**Kick-off: 1x4 QSFP28 cage with heat sinks**

Our switch customers want four pluggable modules side by side at the front edge of a network switch board. The product is a four-port cage with heat sinks. It guides, stops, latches, grounds and cools each module, and shows the light of the board's LEDs at the front panel. Modules are swapped live; the cage stays on its board for life. We expect 100,000 cages a year.

**Fixed interfaces (mm)**
- Module 18.35 x 8.5; port 18.75 x 8.9; pitch 19. Latch shoulders 29.9 ahead of the stop face.
- Board connector 18.2 wide, 12.8 long, 5.35 high, starting 2.9 ahead of the stop. The floor must be open there.
- Solderless press-fit footprint: 20 plated holes of 1.05 ±0.05, in staggered rows 19 and 38 either side of the centre. There are none on the centreline or behind the connectors, only ground pads.
- Panel cut-out 77 x 10.15, panel 1.6 thick, inner face 43 ahead of the connector posts.
- Two LEDs a port, 1.0 high, 2.5 apart, 16.5 behind the posts. Their panel holes are 1.5 apart, 12.95 above the board. The two signals must stay distinct.

**Targets**
- A latched module holds against a 125 N pull (QSFP standard).
- A module already home may be pushed with 60 N without damage.
- Insertion at most 40 N, extraction at most 30 N, without the connector.
- A 3.5 W module stays under 70 °C in 35 °C air, blown front to back at 2.5 m/s.
- Round the panel cut-out, no ungrounded run longer than 4 mm.
- Nothing higher than 26 mm above the board.
- At most 70 g, because the board holds it through shipping shock.
- −40 to 85 °C; plastics UL 94 V-0.
- Factory cost about US$9, assembled.

Processes and suppliers are open.

The designer's answer:

## What the port has to survive

Sizes are in mm. Lengths run back from the cage mouth.

- **Pull:** 125 N a port, so 62.5 N on each of two latches. A wall between two ports can see 125 N.
- **Push:** 60 N on the stop.
- **Heat:** 35 K for 3.5 W, so 10 K/W from module to air.
- **Play:** the module has 0.2 a side and 0.4 in height. Latches, ground contacts and cooling must all work across that play.

## Four ports on a 19 pitch

| Choice | Taken | Alternative, and why it loses |
|---|---|---|
| Body | One shell with three shared dividers | Four single cages: 18.75 + 2 x 0.25 = 19.25, over the pitch |
| Heat path | Sink that rides on the module | Fixed sink: 0.4 of air over 356 mm² is 43 K/W, or 151 K at 3.5 W |
| Sink blank | Extruded across the port, then cross-cut | Extruded along the air: fins come free, but ramp and ledges must be milled |
| Light route | Through the middle of the pins | Between sinks: LEDs and panel holes lie at the middle of the port, so each rod must step about 8 aside and back |
| Cage metal | Nickel silver | Pre-plated steel: cut edges stay bare unless each shell is plated again |

The cost aim settles the last row and the sink blank. Nickel silver strip is dearer, but only pins and ground fingers need tin.

## Latches that work as struts

Each port has one flap high on its left wall and one low on its right. They are lanced from the 0.25 walls, 7 long and 2.3 wide, and lean in 5°, which brings their tips in by 0.61. A pull loads them end-on.

- **Buckling, both ends hinged:** π²EI/L² = 9.87 x 125,000 x 0.0030 / 49 = 75 N, against 62.5 N.
- **Bending as a centred module passes:** 3Etδ/2L² = 3 x 125,000 x 0.25 x 0.41 / 98 = 392 MPa.
- **Module hard against one wall:** δ is 0.56, which gives about 536 MPa.

The strip must therefore be hard, with a yield of at least 540 MPa; half hard gives about 430 to 500. Trial bends must show that hard strip takes the 0.25 radii. A longer flap would bend more easily but buckle sooner.

The stop is a tab 10 wide, folded 1.4 down from the roof. As it gives, the load moves to the module's top edge, 0.525 below the roof's mid-plane: 60 x 0.525 / 0.104 = 302 MPa.

## Ground where the board has no holes

Twenty needle-eye pins, about 1.2 over the eye, squeeze into the 1.05 holes. Their grip at 1.0 and 1.1 must be measured. They stand on the side walls and the two outer dividers. The middle divider has plain feet, so its eight bent tabs must be able to pass its pull into roof and floor: 125 / 8 / (0.25 x 1.3) = 48 MPa in shear if all share it evenly. Each has 0.05 of play in its slot, so the pull test must include this wall.

Before and behind the connectors, 12 fingers in the floor's rear edge and 12 in the rear wall's hem press on the ground pads. Drawn free, they reach 0.15 below the seating plane.

At the panel, thin springs wrap the front edges. Their outer crowns stand 0.31 beyond each edge of the cut-out. The inner fingers stand 0.5 into the port and touch a nominal module on all four sides.

## A sink that rides

The sink's boss hangs 0.7 into the port through a roof window. The module meets a 30° ramp and lifts the sink by 0.3 nominally, or 0.1 to 0.5 with tolerances. Clip rails stop it at 0.6.

Once lifted, the ramp is level with the window's edge, and a leaving module could drag it on to that edge. The sink's front ledge therefore meets two roof loops after 0.05, before the boss uses up its 0.1 of window play.

The sink has 72 pins, 1 square and 10.55 high. Pins and base give about 3,650 mm². At an assumed 50 W/m²K the rise is 3.5 / (50 x 0.00365) = 19 K, before the dry contact. The 26 mm height limit leaves room for more, but this area does not call for it.

The mass limit decides the metal. Four sinks hold 10 cm³, which is 27 g in aluminium and 90 g in copper.

Each sink has its own clip. Four tongues press on its ledges with an estimated 5.2 to 8.4 N over the lift range, still to be tested.

## Light over the top

Two 1.3 rods a port rise from the LEDs, turn on a 3.5 radius and run forward in a 3.2 lane between the pins. They run 1 higher than the panel holes, because a straight run at hole height would cut 0.15 into the clip's cross strap. A gentle S brings them down in front. An organiser behind the cage holds the rear posts and puts a screen between each pair of LEDs.

## Materials and processes at 100,000 cages

| Piece | Count | Material | Process, and what it asks |
|---|---|---|---|
| Shell | 1 | Nickel silver 0.25 | Progressive die; rear wall folded last, inner radius 0.4 along the grain |
| Bottom plate | 1 | Nickel silver 0.25 | Progressive die; windows clear of the bends |
| Dividers | 3 | Nickel silver 0.25 | Progressive die; tapered tabs, bent at assembly |
| Port, side and divider springs | 8 + 2 + 3 | Phosphor bronze 0.05, nickel plated | Stamped and formed; flat land for welds |
| Heat sink | 4 | Aluminium 6063-T6, black anodised | Extruded, sawn, cross-cut, boss sides milled; straight gaps right across |
| Sink clip | 4 | Stainless spring steel 301, 0.2 | Progressive die; main bends at four thicknesses |
| Light pipe | 4 | Polycarbonate V-0 | Moulded; gate on the bridge, off the optical faces |
| Organiser | 1 | PBT, 30% glass, V-0 | Moulded; bores and sockets along the draw |

Strip, extrusion and resin are bought. Modules, connectors, LEDs, board and panel belong to the switch.

## Closing the cage without screws

1. Raise the dividers into the shell; their claws take the rear wall.
2. Push the bottom plate up until four windows catch on lanced barbs. Bend the dividers' tabs over.
3. Slide on the divider, side and port springs and spot weld them.
4. Drop in the sinks. Hook each clip under its loops and snap it down on the rear wall.
5. Snap in the organiser, then press in the light pipes.

## Check against the brief

| Target | Verdict |
|---|---|
| Port and pitch | Met: 18.75 x 8.9 at 19; 18.65 x 8.8 with springs pressed flat |
| Floor open at the connector | Met: the floor ends 2.1 ahead of it, and the rear wall stands 2.7 behind |
| 125 N pull | To be tested: 75 N a flap, an estimated 66 N at worst, against 62.5 N by the hinged-strut sum |
| 60 N push | To be tested: 302 MPa at the module's top edge, more if the load sits lower on the tab. From 0.41 lower it reaches 540 MPa, and the tab must be wider |
| Insertion 40 N, extraction 30 N | To be tested: about 15 N in (ramp 9, drag on the floor 2.5, fingers 2, latches 1.5) and 8 N out, at a friction of 0.3 |
| 70 °C module | To be tested: 19 K in the pins, 16 K left for contact and warmed air |
| 4 mm ungrounded run | Met: the longest, round a corner of the cut-out, is 2.2 |
| 26 mm height | Met: 22.2 seated, 22.8 at the top of the float |
| 70 g | Met: about 55 g |
| −40 to 85 °C | To be tested |
| Live swaps for life | To be tested: each bends the flaps to 392 MPa, at worst 536; the buyer must give the number of swaps |
| UL 94 V-0 | To be tested: both resins are V-0 grades, but the rating must hold at 0.8 thick |
| Distinct LED signals | To be tested: a screen parts the LEDs, but a clear bridge and tie join the rods |
| US$9 | Not costed; served by the extruded ramp, selective tinning and screwless joints |

**Weak spots, the first two still open**
- The latch has little in hand. With the narrowest module hard against the far wall, I estimate buckling at 66 N. A module hard against the flap's own wall brings the strip to about its yield. Before release, a pull test in the worst position must pass, or the flaps must be wider than 2.3.
- The roots of the clip's slits are likely to yield slightly at full lift. I expect under 1% loss of force, to be measured after repeated full lifts; if it is more, the slits need larger round ends.
- The sink's contact is dry, because paste would wipe off at each swap.
- Nothing is sealed against dust or water.

design.py (build123d, millimetres) builds the pieces and their assembly, and ends with product, the parts list, where each made piece names the folder of its shop programs. Its other words: bodies: what moves as one, the first standing still; joins: how the copies of a body hold; joints: a tree, each at 0 in the pose drawn; flexible: thin and springy; stops: copies that meet at the end of a range; order: each copy with the way it comes from, and how far; show: about six seconds of the product at work; stands: false if it is held, hung or bolted down; mounted: what a wall, door or bench holds; set: formed after fitting; bends: pressed aside as the other moves; part_of: the larger machine; limbs: a latch, tab or flap that bends as part of its piece; yearly: how many are made in a year; spec: the ratings, loads, sizes and flows of such a product; turn: leaves its place by turning.

FILE: design.py
"""Four-port QSFP28 cage with riding pin-fin heat sinks and twin light pipes."""
from itertools import cycle
from math import asin, copysign, cos, degrees, radians, sin, tan

from build123d import *


# Cage: x across the ports, y back from the mouth, z up from the pin tips
T, SLIT, CORNER = 0.25, 0.25, 0.4  # strip, cut round a tongue, outline radius
R, REAR_R = 0.25, 0.4  # inner bend radii; the rear wall and the stops are folded along the grain
PLAY, MOULD_PLAY = 0.05, 0.1  # a side, round tabs of sheet and of plastic in their slots
PORTS, PITCH, PORT_H = 4, 19, 8.9  # QSFP cage (SFF-8662): ports 18.75 x 8.9
LENGTH, BOARD = 60.2, 2.05  # to the rear wall; seating plane
FLOOR = BOARD + 2 * T  # the bottom plate lies on the dividers' bent tabs, and these on the board
MODULE_W, MODULE_H = 18.35, 8.5  # QSFP module
CEILING, MID = FLOOR + PORT_H, FLOOR + PORT_H / 2
ROOF, BACK = CEILING + T, LENGTH + T
SIDES = (-1, 1)
PORT_X = [(i - (PORTS - 1) / 2) * PITCH for i in range(PORTS)]
DIVIDER_X = [x + PITCH / 2 for x in PORT_X[:-1]]
WALL_X = PORTS * PITCH / 2  # middle of a side wall
INSIDE, OUTSIDE = WALL_X - T / 2, WALL_X + T / 2

# QSFP 1x4 press-fit footprint, placed from the connector's posts: 20 holes of 1.05 in four staggered rows.
# It has no holes under the middle divider and the rear wall, but chassis ground for feet and fingers.
POSTS = 47.5
PINS = {-1: [POSTS - d for d in (30.1, 21.1, 12.1, 3.1, -7.6)],
        1: [POSTS - d for d in (34.6, 25.6, 16.6, 7.6, -3.1)],  # right row
        0: [15.2, 28.6, 44.4]}  # plain feet, which fit only the middle slots of the floor
DIVIDER_ROWS = (1, 0, -1)
PIN_W, PIN_NECK, PIN_TIP, EYE_W, EYE_L, EYE_Z = 1.3, 0.9, 0.6, 0.45, 1.3, 1.1  # 1.2 wide once rounded
SHOULDER, PAD, CORNER_FOOT = 1.8, 4, 1

HEM, GROUND_PRESS = BOARD + 0.2, 0.15  # lower edge of the walls round the connectors; tips under the seating plane
GROUND_FINGERS, GROUND_L, GROUND_W = (3, 6), 5, 1.2  # count and pitch in a port; length; width in the floor
BEAM_H, BEAM_SLIT = 0.4, 0.3  # those of the rear wall lie in its plane

# QSFP latch and stop: one flap high and one low in each port, the stop 29.9 behind their tips
LATCH_TIP, LATCH_W, LATCH_ANGLE = 17.7, 2.3, 5  # full width to the tip, as a pull on the module loads it as a strut
LATCH_L = 7
LATCH_OFF, LATCH_REACH = (LATCH_W + SLIT) / 2, LATCH_L * sin(radians(LATCH_ANGLE))
STOP_Y, STOP_W, STOP_DROP = LATCH_TIP + 29.9, 10, 1.4
WINDOW_Y, WINDOW_W = 19, 13.4  # under each sink

# Flaps of the bottom plate, ears of the rear wall: their windows catch on lanced barbs
BARB_W, BARB_L, BARB_ANGLE, CATCH_W, CATCH_L = 1.1, 1.3, 16, 1.8, 1.7  # a barb stands 0.34 proud
CATCH_FREE = 2  # degrees that the flaps are bent further than they sit, so that they hug the walls
NOSE, FLAP_Y, FLAP_TOP, FLARE_L, FLARE = 10.1, 10.5, 7.1, 0.6, 25  # the flare leads a flap over its wall
FLOOR_END = 42.6  # open behind for the connectors
FLAP_END = {-1: 41.2, 1: FLOOR_END}
FLAP_BARBS, FLAP_BARB_Z = {-1: (12.7, 32.4), 1: (25, 35.4)}, 4
RIM_Y, RIM_LOW, EAR_Y, EAR_TOP = 58.7, 3.5, 55.5, 6.9
EAR_BARB_Y, EAR_BARB_Z = 57.7, (RIM_LOW + EAR_TOP) / 2

# Tabs and hook of the dividers, loops of the roof
TAB_W, TAB_FLAT, TAB_TIP = 1.3, 0.4, (0.5, 0.7)  # the tip tapers: length, end width
ROOF_TABS = list(zip((8.3, 10.1, 32, 56), cycle(SIDES)))  # y, and the side to which it is bent
FLOOR_TABS = list(zip((8.3, 10.1, 24.1, 37.6), cycle(SIDES[::-1])))
NOTCH_Z, CLAW_W, CLAW_TOP = 3.2, 0.8, 4.2  # a claw passes a notch of the rear wall and rises behind it
LOOP_X, LOOP_L, LOOP_W, LOOP_H = 4.5, 4.4, 1, 0.7  # hold the clip's hooks and stop the sink

# EMI springs, for a QSFP 1x4 panel cut-out of 77 x 10.15; an arch is a row of (flat, bend angle, inner radius)
FOIL, FOLD_R, LAND, FINGER_GAP, WELD_D = 0.05, 0.1, 1.3, 0.25, 0.7
FOLD_FREE = 2  # degrees that the fold is closed further than it sits
PORT_FINGERS, SIDE_FINGERS = (6, 2.95), (3, 2.85)  # count, pitch
OUTER_ARCH = [(LAND, 23, 0.5), (0.3, -46, 6), (0.3, 45, 0.5), (0.3, 0, 0)]
# Inner fingers rise on a long radius, which rolls on to the wall when a module presses them flat
INNER_ARCH, DIVIDER_ARCH = ([(LAND, 14, 5), (0.1, -28, 9.5), (dive, 14, 0.5), (0.4, 0, 0)] for dive in (1.7, 1.1))
TAIL_Y, TAIL_W, TAIL_SLOT_L, TAIL_SLOT_W = 7.9, 0.7, 1.7, 1  # inner fingers end in slots of the wall

# Heat sink, sizes from the middle of its pins
SINK_Y, SINK_W, SINK_H, SINK_FRONT, SINK_REAR = 35.7, 18, 13.5, -21, 23
LEDGE_T, BASE_T = 1.2, 2
SEAT_W, REBATE = 15.6, 0.35  # its edges clear the dividers' tabs
FIN, ROWS, ROW_PITCH, COLUMN_X, COLUMN_PITCH = 1, 12, 3, 2.1, 2.75
FIELD = (ROWS - 1) * ROW_PITCH + FIN
COLUMNS = sorted(side * (COLUMN_X + i * COLUMN_PITCH) for side in SIDES for i in range(3))
LIFT, FLOAT = 0.3, 0.6  # a module lifts the sink 0.1 to 0.5 by the tolerances; the clip's springy rails stop it
BOSS_PLAY, RAMP_L, HEEL = 0.1, 1.2, 0.2  # the ramp begins level with the ceiling
BOSS_W, BOSS_H = WINDOW_W - 2 * BOSS_PLAY, ROOF - FLOOR - MODULE_H + LIFT
LOOP_Y = SINK_Y + SINK_FRONT - PLAY - LOOP_W / 2  # a leaving module can't drag the ramp on to the window's edge

# Sink clip, of full-hard 301 strip: it presses with 4.4 N on the seated sink, and with 5.2 to 8.4 N on a module
CLIP_T, CLIP_FRONT = 0.2, 11.5
CLIP_R = 4 * CLIP_T
CLIP_END = (BACK + CLIP_T - CLIP_FRONT) / 2  # from its middle to each end
CLIP_Y, DECK = CLIP_FRONT + CLIP_END, ROOF + BASE_T + FLOAT  # its middle; underside of the rails
CLIP_HALF, RAIL_X, RAIL_IN, RAIL_END_IN, RAIL_END_L = 8.75, 8.4, 8.2, 7.1, 4.4
FLANGE_L, FLANGE_H, FLANGE_RELIEF = 44, 1.1, 0.45
TONGUES = {-1: (5.4, 2.3, 0.05), 1: (4.4, 3, 1)}  # x, width, depth of their slits in the end bar
TONGUE_FLAT, TONGUE_ANGLE, TIP_W, TIP_L, TIP_ANGLE = 2.5, 48, 1.4, 0.3, 25
KINK_AT, KINK, KINK_R, TONGUE_FREE = 0.3, 2, 5, 7.5  # bent further than it sits
CREST_W, LIP = 4.6, 0.2
HOOK_W, HOOK_Z, HOOK_GRIP = 2.5, ROOF + LOOP_H - T - CLIP_T, 0.6
SKIRT_Z, CLIP_BARB_Z = 8.1, 10.4
STRAP_Y, STRAP_W = 15, 0.8  # ties the rails between the last two rows of pins

# Twin light pipe: its feet stand 0.3 over 0805 LEDs, 16.5 behind the connector's posts;
# its tips end just behind the QSFP panel, whose inner face lies 43 +-0.3 before the posts
PIPE_D, PIPE_X, PIPE_Z, PIPE_FRONT, PIPE_FRONT_Z = 1.3, 0.75, 16, POSTS - 42.6, 15
DIP_Y, SPLAY_Y, ELBOW_R, LEG_X, LEG_Y = (7.5, 15.5), 54, 3.5, 1.25, POSTS + 16.5
POST_Y, BRIDGE_Z, BRIDGE = 10.2, 15.25, (3.2, 2.2, 1.8)
FOOT_D, FOOT_Z, TIE_Y, TIE_Z, TIE = 1.1, BOARD + 1.3, 61.9, 15.65, (2 * LEG_X, 1.8, 0.9)
COLLAR_D, COLLAR_H, SOCKET_D, REAR_PEG_L = 1.4, T, 1.2, 1.3  # holes for the front and the rear peg
COLLAR_CRUSH, SOCKET_CRUSH = 0.1, 0.04  # a peg is so much larger over its corners than its hole
LEAD_IN, POST_RIM = 0.15, 0.2

# Organiser
RACK_Z, RACK_H, RACK_HALF, RACK_BACK = 4.4, 2.6, 37.5, 67.4
LUG_W, LUG_L, LUG_GAP, LUG_R = 3, 1.4, 3, 0.6
RACK_TOP = RACK_Z + RACK_H
BORE_D, SCREEN_T = 1.4, 0.8  # the legs hang free in their bores; a screen between two LEDs stands on the board
KEY_X, KEY_W, KEY_L = 4.75, 2, 1.2  # rigid keys locate it in the rear wall
ARM_X, ARM_T, ARM_L, ARM_GAP, ARM_BARB, ARM_NOSE = (14.5, 23.5), 0.8, 4.8, 1, 0.3, 1.3


def frame(origin, along, toward):
    """The place of a strip that runs along one way and bends toward another."""
    return Plane(origin, x_dir=along, z_dir=Vector(along).cross(Vector(toward))).location


def strip(steps, width, t=T, tip=None):
    """A bent strip, from its middle line: along +x, bending toward +y. It may end in a taper: length, end width."""
    with BuildPart() as part:
        with BuildSketch():
            with BuildLine():
                at, way = Vector(), Vector(1, 0)
                for flat, angle, radius in steps:
                    if flat:
                        at = Line(at, at + way * flat) @ 1
                    if angle:
                        arc = JernArc(at, way, radius + t / 2, angle)
                        at, way = arc @ 1, arc % 1
            trace(line_width=t)
        extrude(amount=width / 2, both=True)
        if tip:
            with BuildSketch(Plane(at, x_dir=way, z_dir=(-way.Y, way.X, 0))):
                Polygon((0, -width / 2), (tip[0], -tip[1] / 2), (tip[0], tip[1] / 2), (0, width / 2), align=None)
            extrude(amount=t / 2, both=True)
    return part.part


def patch(x0, x1, y0, y1, mode=Mode.ADD):
    """A rectangle between four edges, in the open sketch."""
    with Locations(((x0 + x1) / 2, (y0 + y1) / 2)):
        Rectangle(abs(x1 - x0), abs(y1 - y0), mode=mode)


def lances(places, width, length, angle):
    """Cuts tongues free on three sides, with round ends to the slits, and bends them, in the open part."""
    tongue = strip([(0, angle, R), (length - radians(angle) * (R + T / 2), 0, 0)], width)
    with Locations(places):
        Box(length + SLIT, 2 * T, width + 2 * SLIT, align=(Align.MIN, Align.CENTER, Align.CENTER), mode=Mode.SUBTRACT)
        with Locations([Location((0, 0, side * (width + SLIT) / 2), (90, 0, 0)) for side in SIDES]):
            Cylinder(SLIT / 2, 2 * T, mode=Mode.SUBTRACT)
        add(tongue)


def latches(roots):
    """Latch flaps, each at (x, the side to which it leans)."""
    lances([frame((x, LATCH_TIP - LATCH_L, MID + lean * LATCH_OFF), (0, 1, 0), (lean, 0, 0)) for x, lean in roots],
           LATCH_W, LATCH_L, LATCH_ANGLE)


def barbs(places):
    lances(places, BARB_W, BARB_L, BARB_ANGLE)


def pins(places, eyes=True):
    """Shoulders and needle's-eye pins under a wall, in the open sketch."""
    with BuildSketch(mode=Mode.PRIVATE) as pin:
        half = [(PIN_NECK / 2, BOARD), (PIN_W / 2, BOARD / 2), (PIN_TIP / 2, 0)]
        Polygon(*half[::-1], *[(-y, z) for y, z in half], align=None)
        fillet(pin.vertices().group_by(Axis.Y)[1], PIN_W)
        fillet(pin.vertices().group_by(Axis.Y)[0], PIN_TIP / 2)
        with Locations((0, EYE_Z)):
            SlotOverall(EYE_L, EYE_W, rotation=90, mode=Mode.SUBTRACT)
    for y in places:
        top = PAD if y > FLOOR_END else SHOULDER
        with Locations((y, 0)):
            Polygon((-SHOULDER / 2, BOARD), (SHOULDER / 2, BOARD), (top / 2, FLOOR + R), (-top / 2, FLOOR + R), align=None)
            if eyes:
                add(pin.sketch)


def finger_places(count, pitch):
    return [(i - (count - 1) / 2) * pitch for i in range(count)]


def tail_slots():
    """Slots for the inner fingers in roof or floor, in the open sketch."""
    with Locations([(x + dx, TAIL_Y + TAIL_SLOT_L / 2) for x in PORT_X for dx in finger_places(*PORT_FINGERS)]):
        RectangleRounded(TAIL_SLOT_W, TAIL_SLOT_L, CORNER / 2, mode=Mode.SUBTRACT)


def wall_tail_slots():
    """The same in an upright wall."""
    with Locations([(TAIL_Y + TAIL_SLOT_L / 2, MID + dz) for dz in finger_places(*SIDE_FINGERS)]):
        RectangleRounded(TAIL_SLOT_L, TAIL_SLOT_W, CORNER / 2, mode=Mode.SUBTRACT)


def tab_slots(tabs):
    """Slots for the dividers' tabs, with room for the bend on its side, in the open sketch."""
    with Locations([(x + side * (R - PLAY) / 2, y) for x in DIVIDER_X for y, side in tabs]):
        Rectangle(T + R + PLAY, TAB_W + 2 * PLAY, mode=Mode.SUBTRACT)


def rear_wall():
    """Its outline in (x, z): ground fingers and notches along the hem, windows for the organiser"""
    toe = HEM - BOARD + GROUND_PRESS
    with BuildSketch() as wall:
        patch(0, INSIDE + PLAY, HEM, CEILING - REAR_R)
        with Locations([(x + dx, HEM) for x in PORT_X if x > 0 for dx in finger_places(*GROUND_FINGERS)]):
            with Locations((0, BEAM_H + BEAM_SLIT / 2)):
                SlotOverall(GROUND_L + 2 * BEAM_SLIT, BEAM_SLIT, mode=Mode.SUBTRACT)
            patch(GROUND_L / 2, GROUND_L / 2 + BEAM_SLIT, 0, BEAM_H + BEAM_SLIT / 2, Mode.SUBTRACT)
            with Locations((GROUND_L / 2 - toe, 0)):
                Circle(toe)
        for x0, x1 in [(KEY_X - KEY_W / 2, KEY_X + KEY_W / 2), *[(x - ARM_T / 2 - ARM_BARB, x + ARM_T / 2) for x in ARM_X]]:
            patch(x0 - PLAY, x1 + PLAY, RACK_Z - MOULD_PLAY, RACK_TOP + MOULD_PLAY, Mode.SUBTRACT)
        mirror(about=Plane.YZ)
        for x in DIVIDER_X:
            patch(x - T / 2 - PLAY, x + T / 2 + PLAY, BOARD, NOTCH_Z + PLAY, Mode.SUBTRACT)
    return wall.sketch


def make_shell():
    """Roof, side walls and rear wall are one blank."""
    end, fold_z = LENGTH - REAR_R, CEILING - REAR_R
    loops = [(x + side * LOOP_X, LOOP_Y) for x in PORT_X for side in SIDES]
    ramp = [(-LOOP_L / 2, 0), (LOOP_H - LOOP_L / 2, LOOP_H), (LOOP_L / 2 - LOOP_H, LOOP_H), (LOOP_L / 2, 0)]
    mitre = T / 2 * tan(radians(45 / 2))
    with BuildPart() as shell:
        for side in SIDES:  # side walls
            with BuildSketch(Plane.YZ.offset(side * WALL_X - T / 2)):
                patch(0, end, FLOOR + R, CEILING - R)
                patch(0, NOSE, FLOOR, MID)
                patch(FLAP_END[side] + SLIT, end, FLOOR, MID)
                Polygon((end - 2 * CORNER_FOOT, FLOOR), (end - CORNER_FOOT, BOARD), (end, BOARD), (end, FLOOR), align=None)
                pins(PINS[side])
                wall_tail_slots()
        extrude(amount=T)
        latches([(side * WALL_X, -side) for side in SIDES])
        barbs([frame((side * WALL_X, y, FLAP_BARB_Z), (0, 0, 1), (side, 0, 0)) for side in SIDES for y in FLAP_BARBS[side]]
              + [frame((side * WALL_X, EAR_BARB_Y, EAR_BARB_Z), (0, -1, 0), (side, 0, 0)) for side in SIDES])
        with Locations([frame((side * (INSIDE - R), end / 2, ROOF - T / 2), (side, 0, 0), (0, 0, -1)) for side in SIDES]):
            add(strip([(0, 90, R)], end))
        with BuildSketch(Plane.XY.offset(CEILING)):  # roof
            patch(R - INSIDE, INSIDE - R, 0, end)
            for x in PORT_X:
                patch(x - WINDOW_W / 2, x + WINDOW_W / 2, WINDOW_Y, STOP_Y + T + REAR_R, Mode.SUBTRACT)
            with Locations([(x, POST_Y) for x in PORT_X]):
                Circle(COLLAR_D / 2, mode=Mode.SUBTRACT)
            with Locations(loops):
                Rectangle(LOOP_L, LOOP_W, mode=Mode.SUBTRACT)
            tab_slots(ROOF_TABS)
            tail_slots()
        extrude(amount=T)
        with Locations([frame((x, STOP_Y + T + REAR_R, ROOF - T / 2), (0, -1, 0), (0, 0, -1)) for x in PORT_X]):  # module stops
            add(strip([(0, 90, REAR_R), (STOP_DROP - REAR_R, 0, 0)], STOP_W))
        with BuildSketch(Plane.XZ.offset(LOOP_W / 2 - LOOP_Y)):  # loops
            with Locations([(x, ROOF) for x, _ in loops]):
                Polygon(*[(x - copysign(mitre, x), z - T) for x, z in ramp],
                        *[(x + copysign(mitre, x), z) for x, z in ramp[::-1]], align=None)
        extrude(amount=-LOOP_W)
        with BuildSketch(Plane.XY.offset(ROOF)):  # collars for the pipes' pegs
            with Locations([(x, POST_Y) for x in PORT_X]):
                Circle((COLLAR_D + T) / 2)
                Circle(COLLAR_D / 2, mode=Mode.SUBTRACT)
        extrude(amount=COLLAR_H)
        with Locations(frame((0, end, ROOF - T / 2), (0, 1, 0), (0, 0, -1))):  # rear wall
            add(strip([(0, 90, REAR_R)], 2 * (INSIDE - R - SLIT)))
        with BuildSketch(Plane.XZ.offset(-BACK)):
            add(rear_wall())
        extrude(amount=T)
        barbs([frame((x + side * LOOP_X, LENGTH + T / 2, CLIP_BARB_Z), (0, 0, -1), (0, 1, 0)) for x in PORT_X for side in SIDES])
        for side in SIDES:  # its rims and ears lap the side walls
            with Locations(frame((side * (INSIDE + PLAY), LENGTH + T / 2, (RIM_LOW + fold_z) / 2), (side, 0, 0), (0, -1, 0))):
                add(strip([(0, 90, R)], fold_z - RIM_LOW))
            with BuildSketch(Plane.YZ.offset(side * (OUTSIDE + PLAY))) as ear:
                patch(RIM_Y, LENGTH - R, RIM_LOW, fold_z)
                patch(EAR_Y, RIM_Y, RIM_LOW, EAR_TOP)
                fillet(ear.vertices().filter_by_position(Axis.X, EAR_Y - PLAY, RIM_Y + PLAY), CORNER)
                with Locations((EAR_BARB_Y - BARB_L + CATCH_L / 2, EAR_BARB_Z)):
                    Rectangle(CATCH_L, CATCH_W, mode=Mode.SUBTRACT)
            extrude(amount=side * T)
    return shell.part


def make_bottom_plate():
    upright = FLAP_TOP - FLARE_L - FLOOR - R - (R + T) * sin(radians(FLARE))
    with BuildPart() as plate:
        with BuildSketch(Plane.XY.offset(FLOOR - T)):
            patch(-INSIDE, INSIDE, 0, FLOOR_END)
            patch(-OUTSIDE, OUTSIDE, 0, NOSE)
            tail_slots()
            tab_slots(FLOOR_TABS)
            with Locations([(x, y) for x, row in zip(DIVIDER_X, DIVIDER_ROWS) for y in PINS[row] if y < FLOOR_END]):
                Rectangle(T + 2 * PLAY, SHOULDER + 2 * PLAY, mode=Mode.SUBTRACT)
        extrude(amount=T)
        lances([frame((x + dx, FLOOR_END - GROUND_L, FLOOR - T / 2), (0, 1, 0), (0, 0, -1))
                for x in PORT_X for dx in finger_places(*GROUND_FINGERS)],
               GROUND_W, GROUND_L, round(degrees(asin((T + GROUND_PRESS) / GROUND_L)), 1))
        for side in SIDES:  # flaps
            length = FLAP_END[side] - FLAP_Y
            with Locations(frame((side * INSIDE, FLAP_Y + length / 2, FLOOR - T / 2), (side, 0, 0), (0, 0, 1))):
                add(strip([(0, 90, R), (upright, -FLARE, R)], length, tip=(FLARE_L, length - 2 * CORNER)))
            with Locations([(side * OUTSIDE, y, FLAP_BARB_Z + BARB_L + PLAY - CATCH_L / 2) for y in FLAP_BARBS[side]]):
                Box(3 * T, CATCH_W, CATCH_L, mode=Mode.SUBTRACT)
        with Locations([(side * OUTSIDE, y, FLOOR) for side in SIDES for y in PINS[side] if y < FLOOR_END]):
            Box(3 * T, SHOULDER + 4 * PLAY, 3 * T, mode=Mode.SUBTRACT)  # the pins pass through the bend
    return plate.part


def divider(row, bent):
    """Its tabs are bent over on the roof and under the floor after fitting."""
    tab = [(0, 90, R), (TAB_FLAT, 0, 0)] if bent else [(radians(90) * (R + T / 2) + TAB_FLAT, 0, 0)]
    with BuildPart() as wall:
        with BuildSketch(Plane.YZ.offset(-T / 2)) as outline:
            patch(0, LENGTH, FLOOR, CEILING)
            chamfer(outline.vertices().group_by(Axis.X)[-1].sort_by(Axis.Y)[-1], REAR_R)
            patch(FLOOR_END + SLIT, LENGTH, HEM, FLOOR)
            pins(PINS[row], eyes=row != 0)
            Polygon((LENGTH - CLAW_W, HEM), (LENGTH, BOARD), (BACK + CLAW_W, BOARD), (BACK + CLAW_W, CLAW_TOP),
                    (BACK + SLIT, CLAW_TOP), (BACK, CLAW_TOP - 2 * SLIT), (BACK, NOTCH_Z), (LENGTH, NOTCH_Z), align=None)
            wall_tail_slots()
        extrude(amount=T)
        latches([(0, side) for side in SIDES])
        with Locations([frame((0, y, z), (0, 0, way), (side, 0, 0))
                        for z, way, tabs in ((CEILING, 1, ROOF_TABS), (FLOOR, -1, FLOOR_TABS)) for y, side in tabs]):
            add(strip(tab, TAB_W, tip=TAB_TIP))
    return wall.part


def make_left_divider(bent=True):
    return divider(DIVIDER_ROWS[0], bent)


def make_middle_divider(bent=True):
    return divider(DIVIDER_ROWS[1], bent)


def make_right_divider(bent=True):
    return divider(DIVIDER_ROWS[2], bent)

def spring(fingers, outer, inner):
    """Folded round the front edge of a wall that lies in z = 0; +z is outside."""
    places, pitch = finger_places(*fingers), fingers[1]
    width, skin = len(places) * pitch - FINGER_GAP, (T + FOIL) / 2
    with BuildPart() as foil:
        with Locations(frame((0, 0, skin), (0, -1, 0), (0, 0, -1))):
            add(strip([(0, 90, FOLD_R), (T - 2 * FOLD_R, 90, FOLD_R)], width, FOIL))
        for side, arch in ((1, outer), (-1, inner)):
            with Locations(frame((0, 0, side * skin), (0, 1, 0), (0, 0, side))):
                add(strip(arch, width, FOIL))
        with BuildSketch():  # gaps between the fingers
            for x in places[1:]:
                patch(x - (pitch + FINGER_GAP) / 2, x - (pitch - FINGER_GAP) / 2, LAND - FOLD_R, NOSE)
        extrude(amount=PORT_H, both=True, mode=Mode.SUBTRACT)
        with BuildSketch():  # tails of the inner fingers
            patch(-width, width, TAIL_Y, NOSE)
            for x in places:
                patch(x - TAIL_W / 2, x + TAIL_W / 2, TAIL_Y, NOSE, Mode.SUBTRACT)
        extrude(amount=PORT_H, both=True, mode=Mode.SUBTRACT)
        with BuildSketch():  # holes in the inner leaf, at whose rims it is welded
            with Locations([(x, LAND / 2) for x in places]):
                Circle(WELD_D / 2)
        extrude(amount=-PORT_H, mode=Mode.SUBTRACT)
    return foil.part


def make_port_spring():
    return spring(PORT_FINGERS, OUTER_ARCH, INNER_ARCH)


def make_side_spring():
    return spring(SIDE_FINGERS, OUTER_ARCH, INNER_ARCH)


def make_divider_spring():
    return spring(SIDE_FINGERS, DIVIDER_ARCH, DIVIDER_ARCH)


def sink_section():
    """The extruded section in (y, z): ledges, base, a fin for each row, ramped boss."""
    front, rear = WINDOW_Y + BOSS_PLAY - SINK_Y, STOP_Y - BOSS_PLAY - SINK_Y
    with BuildSketch() as section:
        patch(SINK_FRONT, SINK_REAR, 0, LEDGE_T)
        patch(-FIELD / 2, FIELD / 2, 0, BASE_T)
        with GridLocations(ROW_PITCH, 0, ROWS, 1):
            Rectangle(FIN, SINK_H - BOSS_H, align=(Align.CENTER, Align.MIN))
        Polygon((front, 0), (front, -T), (front + RAMP_L, -BOSS_H), (rear - HEEL, -BOSS_H),
                (rear, HEEL - BOSS_H), (rear, 0), align=None)
    return section.sketch


def make_heat_sink():
    """Its origin lies in the face that sits on the roof."""
    with BuildPart() as sink:
        with BuildSketch(Plane.YZ):
            add(sink_section())
        extrude(amount=SINK_W / 2, both=True)
        with BuildSketch(Plane.XZ):  # cross-cuts
            patch(-SINK_W, SINK_W, BASE_T, SINK_H)
            for x in COLUMNS:
                patch(x - FIN / 2, x + FIN / 2, BASE_T, SINK_H, Mode.SUBTRACT)
            for side in SIDES:
                patch(side * BOSS_W / 2, side * SINK_W, -BOSS_H, 0)
                patch(side * SEAT_W / 2, side * SINK_W, 0, REBATE)
        extrude(amount=FIELD, both=True, mode=Mode.SUBTRACT)
    return sink.part


def make_sink_clip():
    """Its origin lies at its middle in x and y."""
    run, deck_mid, bar = CLIP_END - CLIP_T - CLIP_R, DECK + CLIP_T / 2, CLIP_END - CLIP_T / 2
    top, foot, slope = DECK - CLIP_R, HOOK_Z + CLIP_T + CLIP_R, radians(KINK + TONGUE_ANGLE)
    to_loop = LOOP_Y - LOOP_W / 2 - (CLIP_Y - run)
    knee = [(KINK_AT, KINK, KINK_R), (TONGUE_FLAT, TONGUE_ANGLE, CLIP_R)]
    drop = (DECK - ROOF - LEDGE_T - TONGUE_FLAT * sin(radians(KINK)) - (2 * CLIP_R + CLIP_T) * (1 - cos(slope))) / sin(slope)
    with BuildPart() as clip:
        with BuildSketch(Plane.XY.offset(DECK)):  # rails and strap
            Rectangle(2 * CLIP_HALF, 2 * run)
            Rectangle(2 * CLIP_HALF, FLANGE_L + 2 * FLANGE_RELIEF, mode=Mode.SUBTRACT)
            Rectangle(2 * RAIL_X, 2 * run)
            Rectangle(2 * RAIL_END_IN, 2 * run, mode=Mode.SUBTRACT)
            Rectangle(2 * RAIL_IN, 2 * (run - RAIL_END_L), mode=Mode.SUBTRACT)
            patch(-RAIL_IN, RAIL_IN, STRAP_Y - STRAP_W / 2, STRAP_Y + STRAP_W / 2)
        extrude(amount=CLIP_T)
        with Locations([frame((side * RAIL_X, 0, deck_mid), (side, 0, 0), (0, 0, 1)) for side in SIDES]):  # flanges
            add(strip([(0, 90, CLIP_R)], FLANGE_L, CLIP_T, tip=(FLANGE_H - CLIP_R, FLANGE_L - CORNER)))
        for end, low in ((-1, foot), (1, SKIRT_Z)):
            tongue_x, tongue_w, depth = TONGUES[end]
            slit = RAIL_END_IN - tongue_x - tongue_w / 2
            arms = [(side * x, width) for side in SIDES
                    for x, width in (((CLIP_HALF + RAIL_END_IN) / 2, CLIP_HALF - RAIL_END_IN), (tongue_x, tongue_w))]
            with BuildSketch(Plane.XZ.offset(-end * bar)):  # end bar, with a round relief on each side of a tongue
                patch(-CLIP_HALF, CLIP_HALF, low, top - depth)
                for x, width in arms + ([(0, CREST_W)] if end < 0 else []):
                    patch(x - width / 2, x + width / 2, low, top)
                with Locations([(side * tongue_x + hand * (tongue_w + slit) / 2, top - depth) for side in SIDES for hand in SIDES]):
                    Circle(slit / 2, mode=Mode.SUBTRACT)
                if end > 0:
                    with Locations([(side * LOOP_X, CLIP_BARB_Z - BARB_L + CATCH_L / 2) for side in SIDES]):
                        Rectangle(CATCH_W, CATCH_L, mode=Mode.SUBTRACT)
            extrude(amount=CLIP_T / 2, both=True)
            for x, width in arms:
                with Locations(frame((x, end * run, deck_mid), (0, end, 0), (0, 0, -1))):
                    add(strip([(0, 90, CLIP_R)], width, CLIP_T))
            with Locations([frame((side * tongue_x, end * run, deck_mid), (0, -end, 0), (0, 0, -1)) for side in SIDES]):
                add(strip([*knee, (drop / 3, 0, 0)], tongue_w, CLIP_T))  # spring tongues
                add(strip([*knee, (drop, -degrees(slope) - TIP_ANGLE, CLIP_R), (TIP_L, 0, 0)], TIP_W, CLIP_T))
        with Locations(frame((0, -bar, top), (0, 0, 1), (0, 1, 0))):  # lips of the front bar
            add(strip([(0, 90, CLIP_R), (LIP, 0, 0)], CREST_W, CLIP_T))
        with Locations(frame((0, -bar, foot), (0, 0, -1), (0, 1, 0))):  # it butts on the loops: the skirt can't slide off its barbs
            add(strip([(0, 90, CLIP_R), (to_loop - PLAY, 0, 0)], 2 * CLIP_HALF, CLIP_T))
        with BuildSketch(Plane.XY.offset(HOOK_Z)):  # hooks
            for side in SIDES:
                patch(side * LOOP_X - HOOK_W / 2, side * LOOP_X + HOOK_W / 2, -run, to_loop + HOOK_GRIP - run)
        extrude(amount=CLIP_T)
    return clip.part


def s_bend(start, end):
    """Two like arcs that step a line along y aside, in the open line."""
    middle = (Vector(start) + Vector(end)) / 2
    first = TangentArc(start, middle, tangent=(0, 1, 0))
    TangentArc(middle, end, tangent=first % 1)


def post(height, hole, peg_l, crush):
    """A post that stands on z = 0, with an eight-sided peg under it whose corners are crushed in the hole."""
    with BuildPart() as part:
        with BuildSketch():
            RegularPolygon((hole + crush) / 2, 8)
        extrude(amount=-peg_l)
        chamfer(part.edges().group_by(Axis.Z)[0], LEAD_IN)
        Cone(hole / 2 + POST_RIM, hole / 2 + POST_RIM + height * tan(radians(0.5)), height, align=(Align.CENTER, Align.CENTER, Align.MIN))
    return part.part


def make_light_pipe():
    """Two pegged posts hold it; nothing grips the rods."""
    elbow_y, elbow_z = LEG_Y - ELBOW_R, PIPE_Z - ELBOW_R
    with BuildPart() as pipe:
        with BuildLine() as path:
            Line((PIPE_X, PIPE_FRONT, PIPE_FRONT_Z), (PIPE_X, DIP_Y[0], PIPE_FRONT_Z))
            s_bend((PIPE_X, DIP_Y[0], PIPE_FRONT_Z), (PIPE_X, DIP_Y[1], PIPE_Z))
            Line((PIPE_X, DIP_Y[1], PIPE_Z), (PIPE_X, SPLAY_Y, PIPE_Z))
            s_bend((PIPE_X, SPLAY_Y, PIPE_Z), (LEG_X, elbow_y, PIPE_Z))
            TangentArc((LEG_X, elbow_y, PIPE_Z), (LEG_X, LEG_Y, elbow_z), tangent=(0, 1, 0))
        with BuildSketch(Plane((PIPE_X, PIPE_FRONT, PIPE_FRONT_Z), x_dir=(1, 0, 0), z_dir=(0, 1, 0))):
            Circle(PIPE_D / 2)
        sweep(path=path.wire())
        with Locations((LEG_X, LEG_Y, FOOT_Z)):  # leg
            Cone(FOOT_D / 2, PIPE_D / 2, elbow_z - FOOT_Z, align=(Align.CENTER, Align.CENTER, Align.MIN))
        mirror(about=Plane.YZ)
        with BuildSketch(Plane.XY.offset(BRIDGE_Z)):  # bridge and front post
            with Locations((0, POST_Y)):
                RectangleRounded(*BRIDGE[:2], CORNER / 2)
        extrude(amount=BRIDGE[2] / 2, both=True)
        with Locations((0, POST_Y, ROOF + COLLAR_H)):
            add(post(BRIDGE_Z - BRIDGE[2] / 2 - ROOF - COLLAR_H, COLLAR_D, T + COLLAR_H, COLLAR_CRUSH))
        with Locations((0, TIE_Y, TIE_Z)):  # tie and rear post
            Box(*TIE)
        with Locations((0, TIE_Y, RACK_TOP)):
            add(post(TIE_Z - TIE[2] / 2 - RACK_TOP, SOCKET_D, REAR_PEG_L, SOCKET_CRUSH))
    return pipe.part


def make_organiser():
    hook = LENGTH - MOULD_PLAY
    with BuildPart() as rack:
        with BuildSketch(Plane.XY.offset(RACK_Z)) as plan:
            patch(0, RACK_HALF, BACK, RACK_BACK)
            patch(RACK_HALF - LUG_W - LUG_GAP, RACK_HALF - LUG_W, RACK_BACK - LUG_L, RACK_BACK, Mode.SUBTRACT)
            fillet([v for v in plan.vertices() if v.X > 0 and v.Y > BACK + PLAY], LUG_R)
            patch(KEY_X - KEY_W / 2, KEY_X + KEY_W / 2, BACK - KEY_L, BACK)
            chamfer(plan.vertices().group_by(Axis.Y)[0], CORNER)
            for x in ARM_X:  # snap arms
                inner, outer = x - ARM_T / 2, x + ARM_T / 2
                with Locations((inner - ARM_GAP / 2, BACK), (outer + ARM_GAP / 2, BACK)):
                    SlotOverall(2 * ARM_L, ARM_GAP, rotation=90, mode=Mode.SUBTRACT)
                Polygon((inner, BACK), (inner, hook - ARM_NOSE), (x + ARM_T / 4, hook - ARM_NOSE),
                        (outer + ARM_BARB, hook - ARM_T / 4), (outer + ARM_BARB, hook), (outer, hook), (outer, BACK), align=None)
            mirror(about=Plane.YZ)
        extrude(amount=RACK_H)
        with BuildSketch(Plane.XY.offset(BOARD)):  # screens, which also bear the push on the pegs
            for x in PORT_X:
                patch(x - SCREEN_T / 2, x + SCREEN_T / 2, TIE_Y - SOCKET_D / 2, RACK_BACK - CORNER)
        extrude(amount=RACK_Z - BOARD)
        with Locations([(x + side * LEG_X, LEG_Y, RACK_TOP) for x in PORT_X for side in SIDES]):
            CounterSinkHole(BORE_D / 2, BORE_D / 2 + LEAD_IN, RACK_H, 60)
        with Locations([(x, TIE_Y, RACK_TOP) for x in PORT_X]):
            Hole(SOCKET_D / 2, REAR_PEG_L + 2 * LEAD_IN)
    return rack.part


if __name__ == "__main__":
    port_spring, side_spring, divider_spring = make_port_spring(), make_side_spring(), make_divider_spring()
    heat_sink, sink_clip, light_pipe = make_heat_sink(), make_sink_clip(), make_light_pipe()
    assembly = Compound(children=[
        Location() * make_shell(),  # Shell-1
        Location() * make_bottom_plate(),  # Bottom plate-1
        Location((DIVIDER_X[0], 0, 0)) * make_left_divider(),  # Left divider-1
        Location((DIVIDER_X[1], 0, 0)) * make_middle_divider(),  # Middle divider-1
        Location((DIVIDER_X[2], 0, 0)) * make_right_divider(),  # Right divider-1
        *[Location((x, 0, CEILING + T / 2)) * port_spring for x in PORT_X],  # Port spring
        *[Location((x, 0, FLOOR - T / 2), (0, 180, 0)) * port_spring for x in PORT_X],  # Port spring
        *[Location((side * WALL_X, 0, MID), (0, side * 90, 0)) * side_spring for side in SIDES],  # Side spring
        *[Location((x, 0, MID), (0, 90, 0)) * divider_spring for x in DIVIDER_X],  # Divider spring
        *[Location((x, SINK_Y, ROOF)) * heat_sink for x in PORT_X],  # Heat sink
        *[Location((x, CLIP_Y, 0)) * sink_clip for x in PORT_X],  # Sink clip
        *[Location((x, 0, 0)) * light_pipe for x in PORT_X],  # Light pipe
        Location() * make_organiser(),  # Organiser-1
    ])

N = range(1, PORTS + 1)
DIVIDERS = ["Left divider-1", "Middle divider-1", "Right divider-1"]
WALLS = [("Shell-1", -WALL_X), *[(copy, 0) for copy in DIVIDERS], ("Shell-1", WALL_X)]  # copy, and the wall's x in it
SPRING_SEATS = {**{f"Port spring-{n}": "Shell-1" for n in N}, **{f"Port spring-{n + PORTS}": "Bottom plate-1" for n in N},
                "Side spring-1": "Shell-1", "Side spring-2": "Shell-1",
                **{f"Divider spring-{n}": copy for n, copy in enumerate(DIVIDERS, 1)}}
CAGE = {"material": "nickel silver", "finish": "nickel silver"}
SPRING = {"material": "phosphor bronze", "finish": "nickel", "flexible": True}
# Degrees that a module pushes a latch flap back: in the middle of its port, and hard against the spring on that wall
LATCH_PUSH, LATCH_TRAVEL = (round(LATCH_ANGLE * (1 - gap / LATCH_REACH), 1) for gap in ((PITCH - T - MODULE_W) / 2, FOIL))


def latch_limb(port, lean):
    copy, x = WALLS[port - 1 if lean > 0 else port]
    root, z, half = LATCH_TIP - LATCH_L, MID + lean * LATCH_OFF, LATCH_OFF
    return {"name": f"latch {port} {'left' if lean > 0 else 'right'}", "of": copy,
            "box": [[x - half, root, z - half], [x + half, LATCH_TIP + SLIT / 2, z + half]],
            "at": [PORT_X[port - 1] - lean * PITCH / 2, root, z], "axis": [0, 0, lean], "range": [0, LATCH_TRAVEL]}


def module_in(port, push, lift):
    """What a module does to its port: it spreads the latches and lifts the sink."""
    return {"move": {f"latch {port} left": push, f"latch {port} right": push, f"ride {port}": lift}, "seconds": 0.5}


product = {
    "name": "Four-port QSFP28 cage with heat sinks and light pipes",
    "yearly": 100000,
    "part_of": "network switch",
    "stands": False, "mounted": ["Shell-1", DIVIDERS[0], DIVIDERS[2]],  # by their pins in the board
    "pieces": {
        "Shell": {"folder": "shell", **CAGE},
        "Bottom plate": {"folder": "bottom_plate", **CAGE},
        "Left divider": {"folder": "left_divider", "set": True, **CAGE},
        "Middle divider": {"folder": "middle_divider", "set": True, **CAGE},
        "Right divider": {"folder": "right_divider", "set": True, **CAGE},
        "Port spring": {"folder": "port_spring", **SPRING},
        "Side spring": {"folder": "side_spring", **SPRING},
        "Divider spring": {"folder": "divider_spring", **SPRING},
        "Heat sink": {"folder": "heat_sink", "material": "aluminium 6063-T6", "finish": "black anodised aluminium"},
        "Sink clip": {"folder": "sink_clip", "material": "stainless spring steel 301", "finish": "stainless steel", "flexible": True},
        "Light pipe": {"folder": "light_pipe", "material": "PC V0", "finish": "clear"},
        "Organiser": {"folder": "organiser", "material": "PBT-GF30 V0", "finish": "#d5d7d8 plastic"},
    },
    "bodies": {"cage": ["Shell-1"], **{f"sink {n}": [f"Heat sink-{n}"] for n in N}},
    "joins": [*[[copy, plate, "stake"] for copy in DIVIDERS
                for plate in ("Shell-1", "Bottom plate-1")],  # tabs bent over, not upset
              ["Bottom plate-1", "Shell-1", "snap"], ["Organiser-1", "Shell-1", "snap"],
              *[[copy, seat, "weld"] for copy, seat in SPRING_SEATS.items()],  # laser spots
              *[[f"Sink clip-{n}", "Shell-1", "snap"] for n in N],  # on the rear wall; its hooks lie under the roof's loops
              *[[f"Light pipe-{n}", seat, "press"] for n in N for seat in ("Shell-1", "Organiser-1")]],
    "joints": [{"name": f"ride {n}", "type": "slide", "on": "cage", "moves": f"sink {n}", "at": [x, SINK_Y, ROOF],
                "axis": [0, 0, 1], "range": [0, FLOAT]} for n, x in zip(N, PORT_X)],
    "stops": [{"joint": f"ride {n}", "at": at, "between": [f"Heat sink-{n}", other]}
              for n in N for at, other in ((0, "Shell-1"), (FLOAT, f"Sink clip-{n}"))],
    "limbs": [latch_limb(n, lean) for n in N for lean in SIDES],  # they bend along their length, not at the root
    "bends": [[f"Sink clip-{n}", f"Heat sink-{n}"] for n in N],
    "order": [{"put": ["Shell-1"]},
              {"put": DIVIDERS, "from": [0, 0, -1], "travel": 14},
              {"put": ["Bottom plate-1"], "from": [0, 0, -1], "travel": 10},  # then the dividers' tabs are bent over
              *[{"put": [copy for copy in SPRING_SEATS if copy.startswith(kind)], "from": [0, -1, 0], "travel": 12}
                for kind in ("Divider", "Side", "Port")],
              {"put": [f"Heat sink-{n}" for n in N], "from": [0, 0, 1], "travel": 6},
              *[{"put": [f"Sink clip-{n}"],  # hooked under the loops, then snapped down at the rear
                 "turn": {"at": [0, LOOP_Y, HOOK_Z + CLIP_T], "axis": [1, 0, 0], "angle": 4},
                 "path": [[0, 0, PLAY], [0, -HOOK_GRIP - PLAY, 0], [0, 0, 16]]} for n in N],
              {"put": ["Organiser-1"], "from": [0, 1, 0], "travel": 5},
              {"put": [f"Light pipe-{n}" for n in N], "from": [0, 0, 1], "travel": 22}],
    "show": [module_in(n, push, LIFT) for n in N for push in (LATCH_PUSH, 0)]
            + [{"move": {key: value for n in N for key, value in module_in(n, push, lift)["move"].items()}, "seconds": 1}
               for push, lift in ((LATCH_PUSH, LIFT), (0, 0))],
    "spec": {"mates": [["Shell-1", "QSFP cage"]], "size": [78, 68, 24], "grams": 55,
             "air": {"in": [0, -1, 0], "watts": 14, "rise": 15, "m_s": 2.5},
             "loads": [*[{"on": WALLS[n - 1 if lean > 0 else n][0], "newtons": 125 / 2, "way": [0, -1, 0],
                          "at": [PORT_X[n - 1] - lean * (PITCH / 2 - LATCH_REACH), LATCH_TIP, MID + lean * LATCH_OFF]}
                         for n in (1, 2) for lean in SIDES],  # a pull on a latched module, whose shoulder holds the tip sideways
                       *[{"on": "Shell-1", "newtons": 60, "way": [0, 1, 0],  # a module pushed home on its stop
                          "at": [x, STOP_Y, FLOOR + MODULE_H]} for x in PORT_X[:2]]]},
}
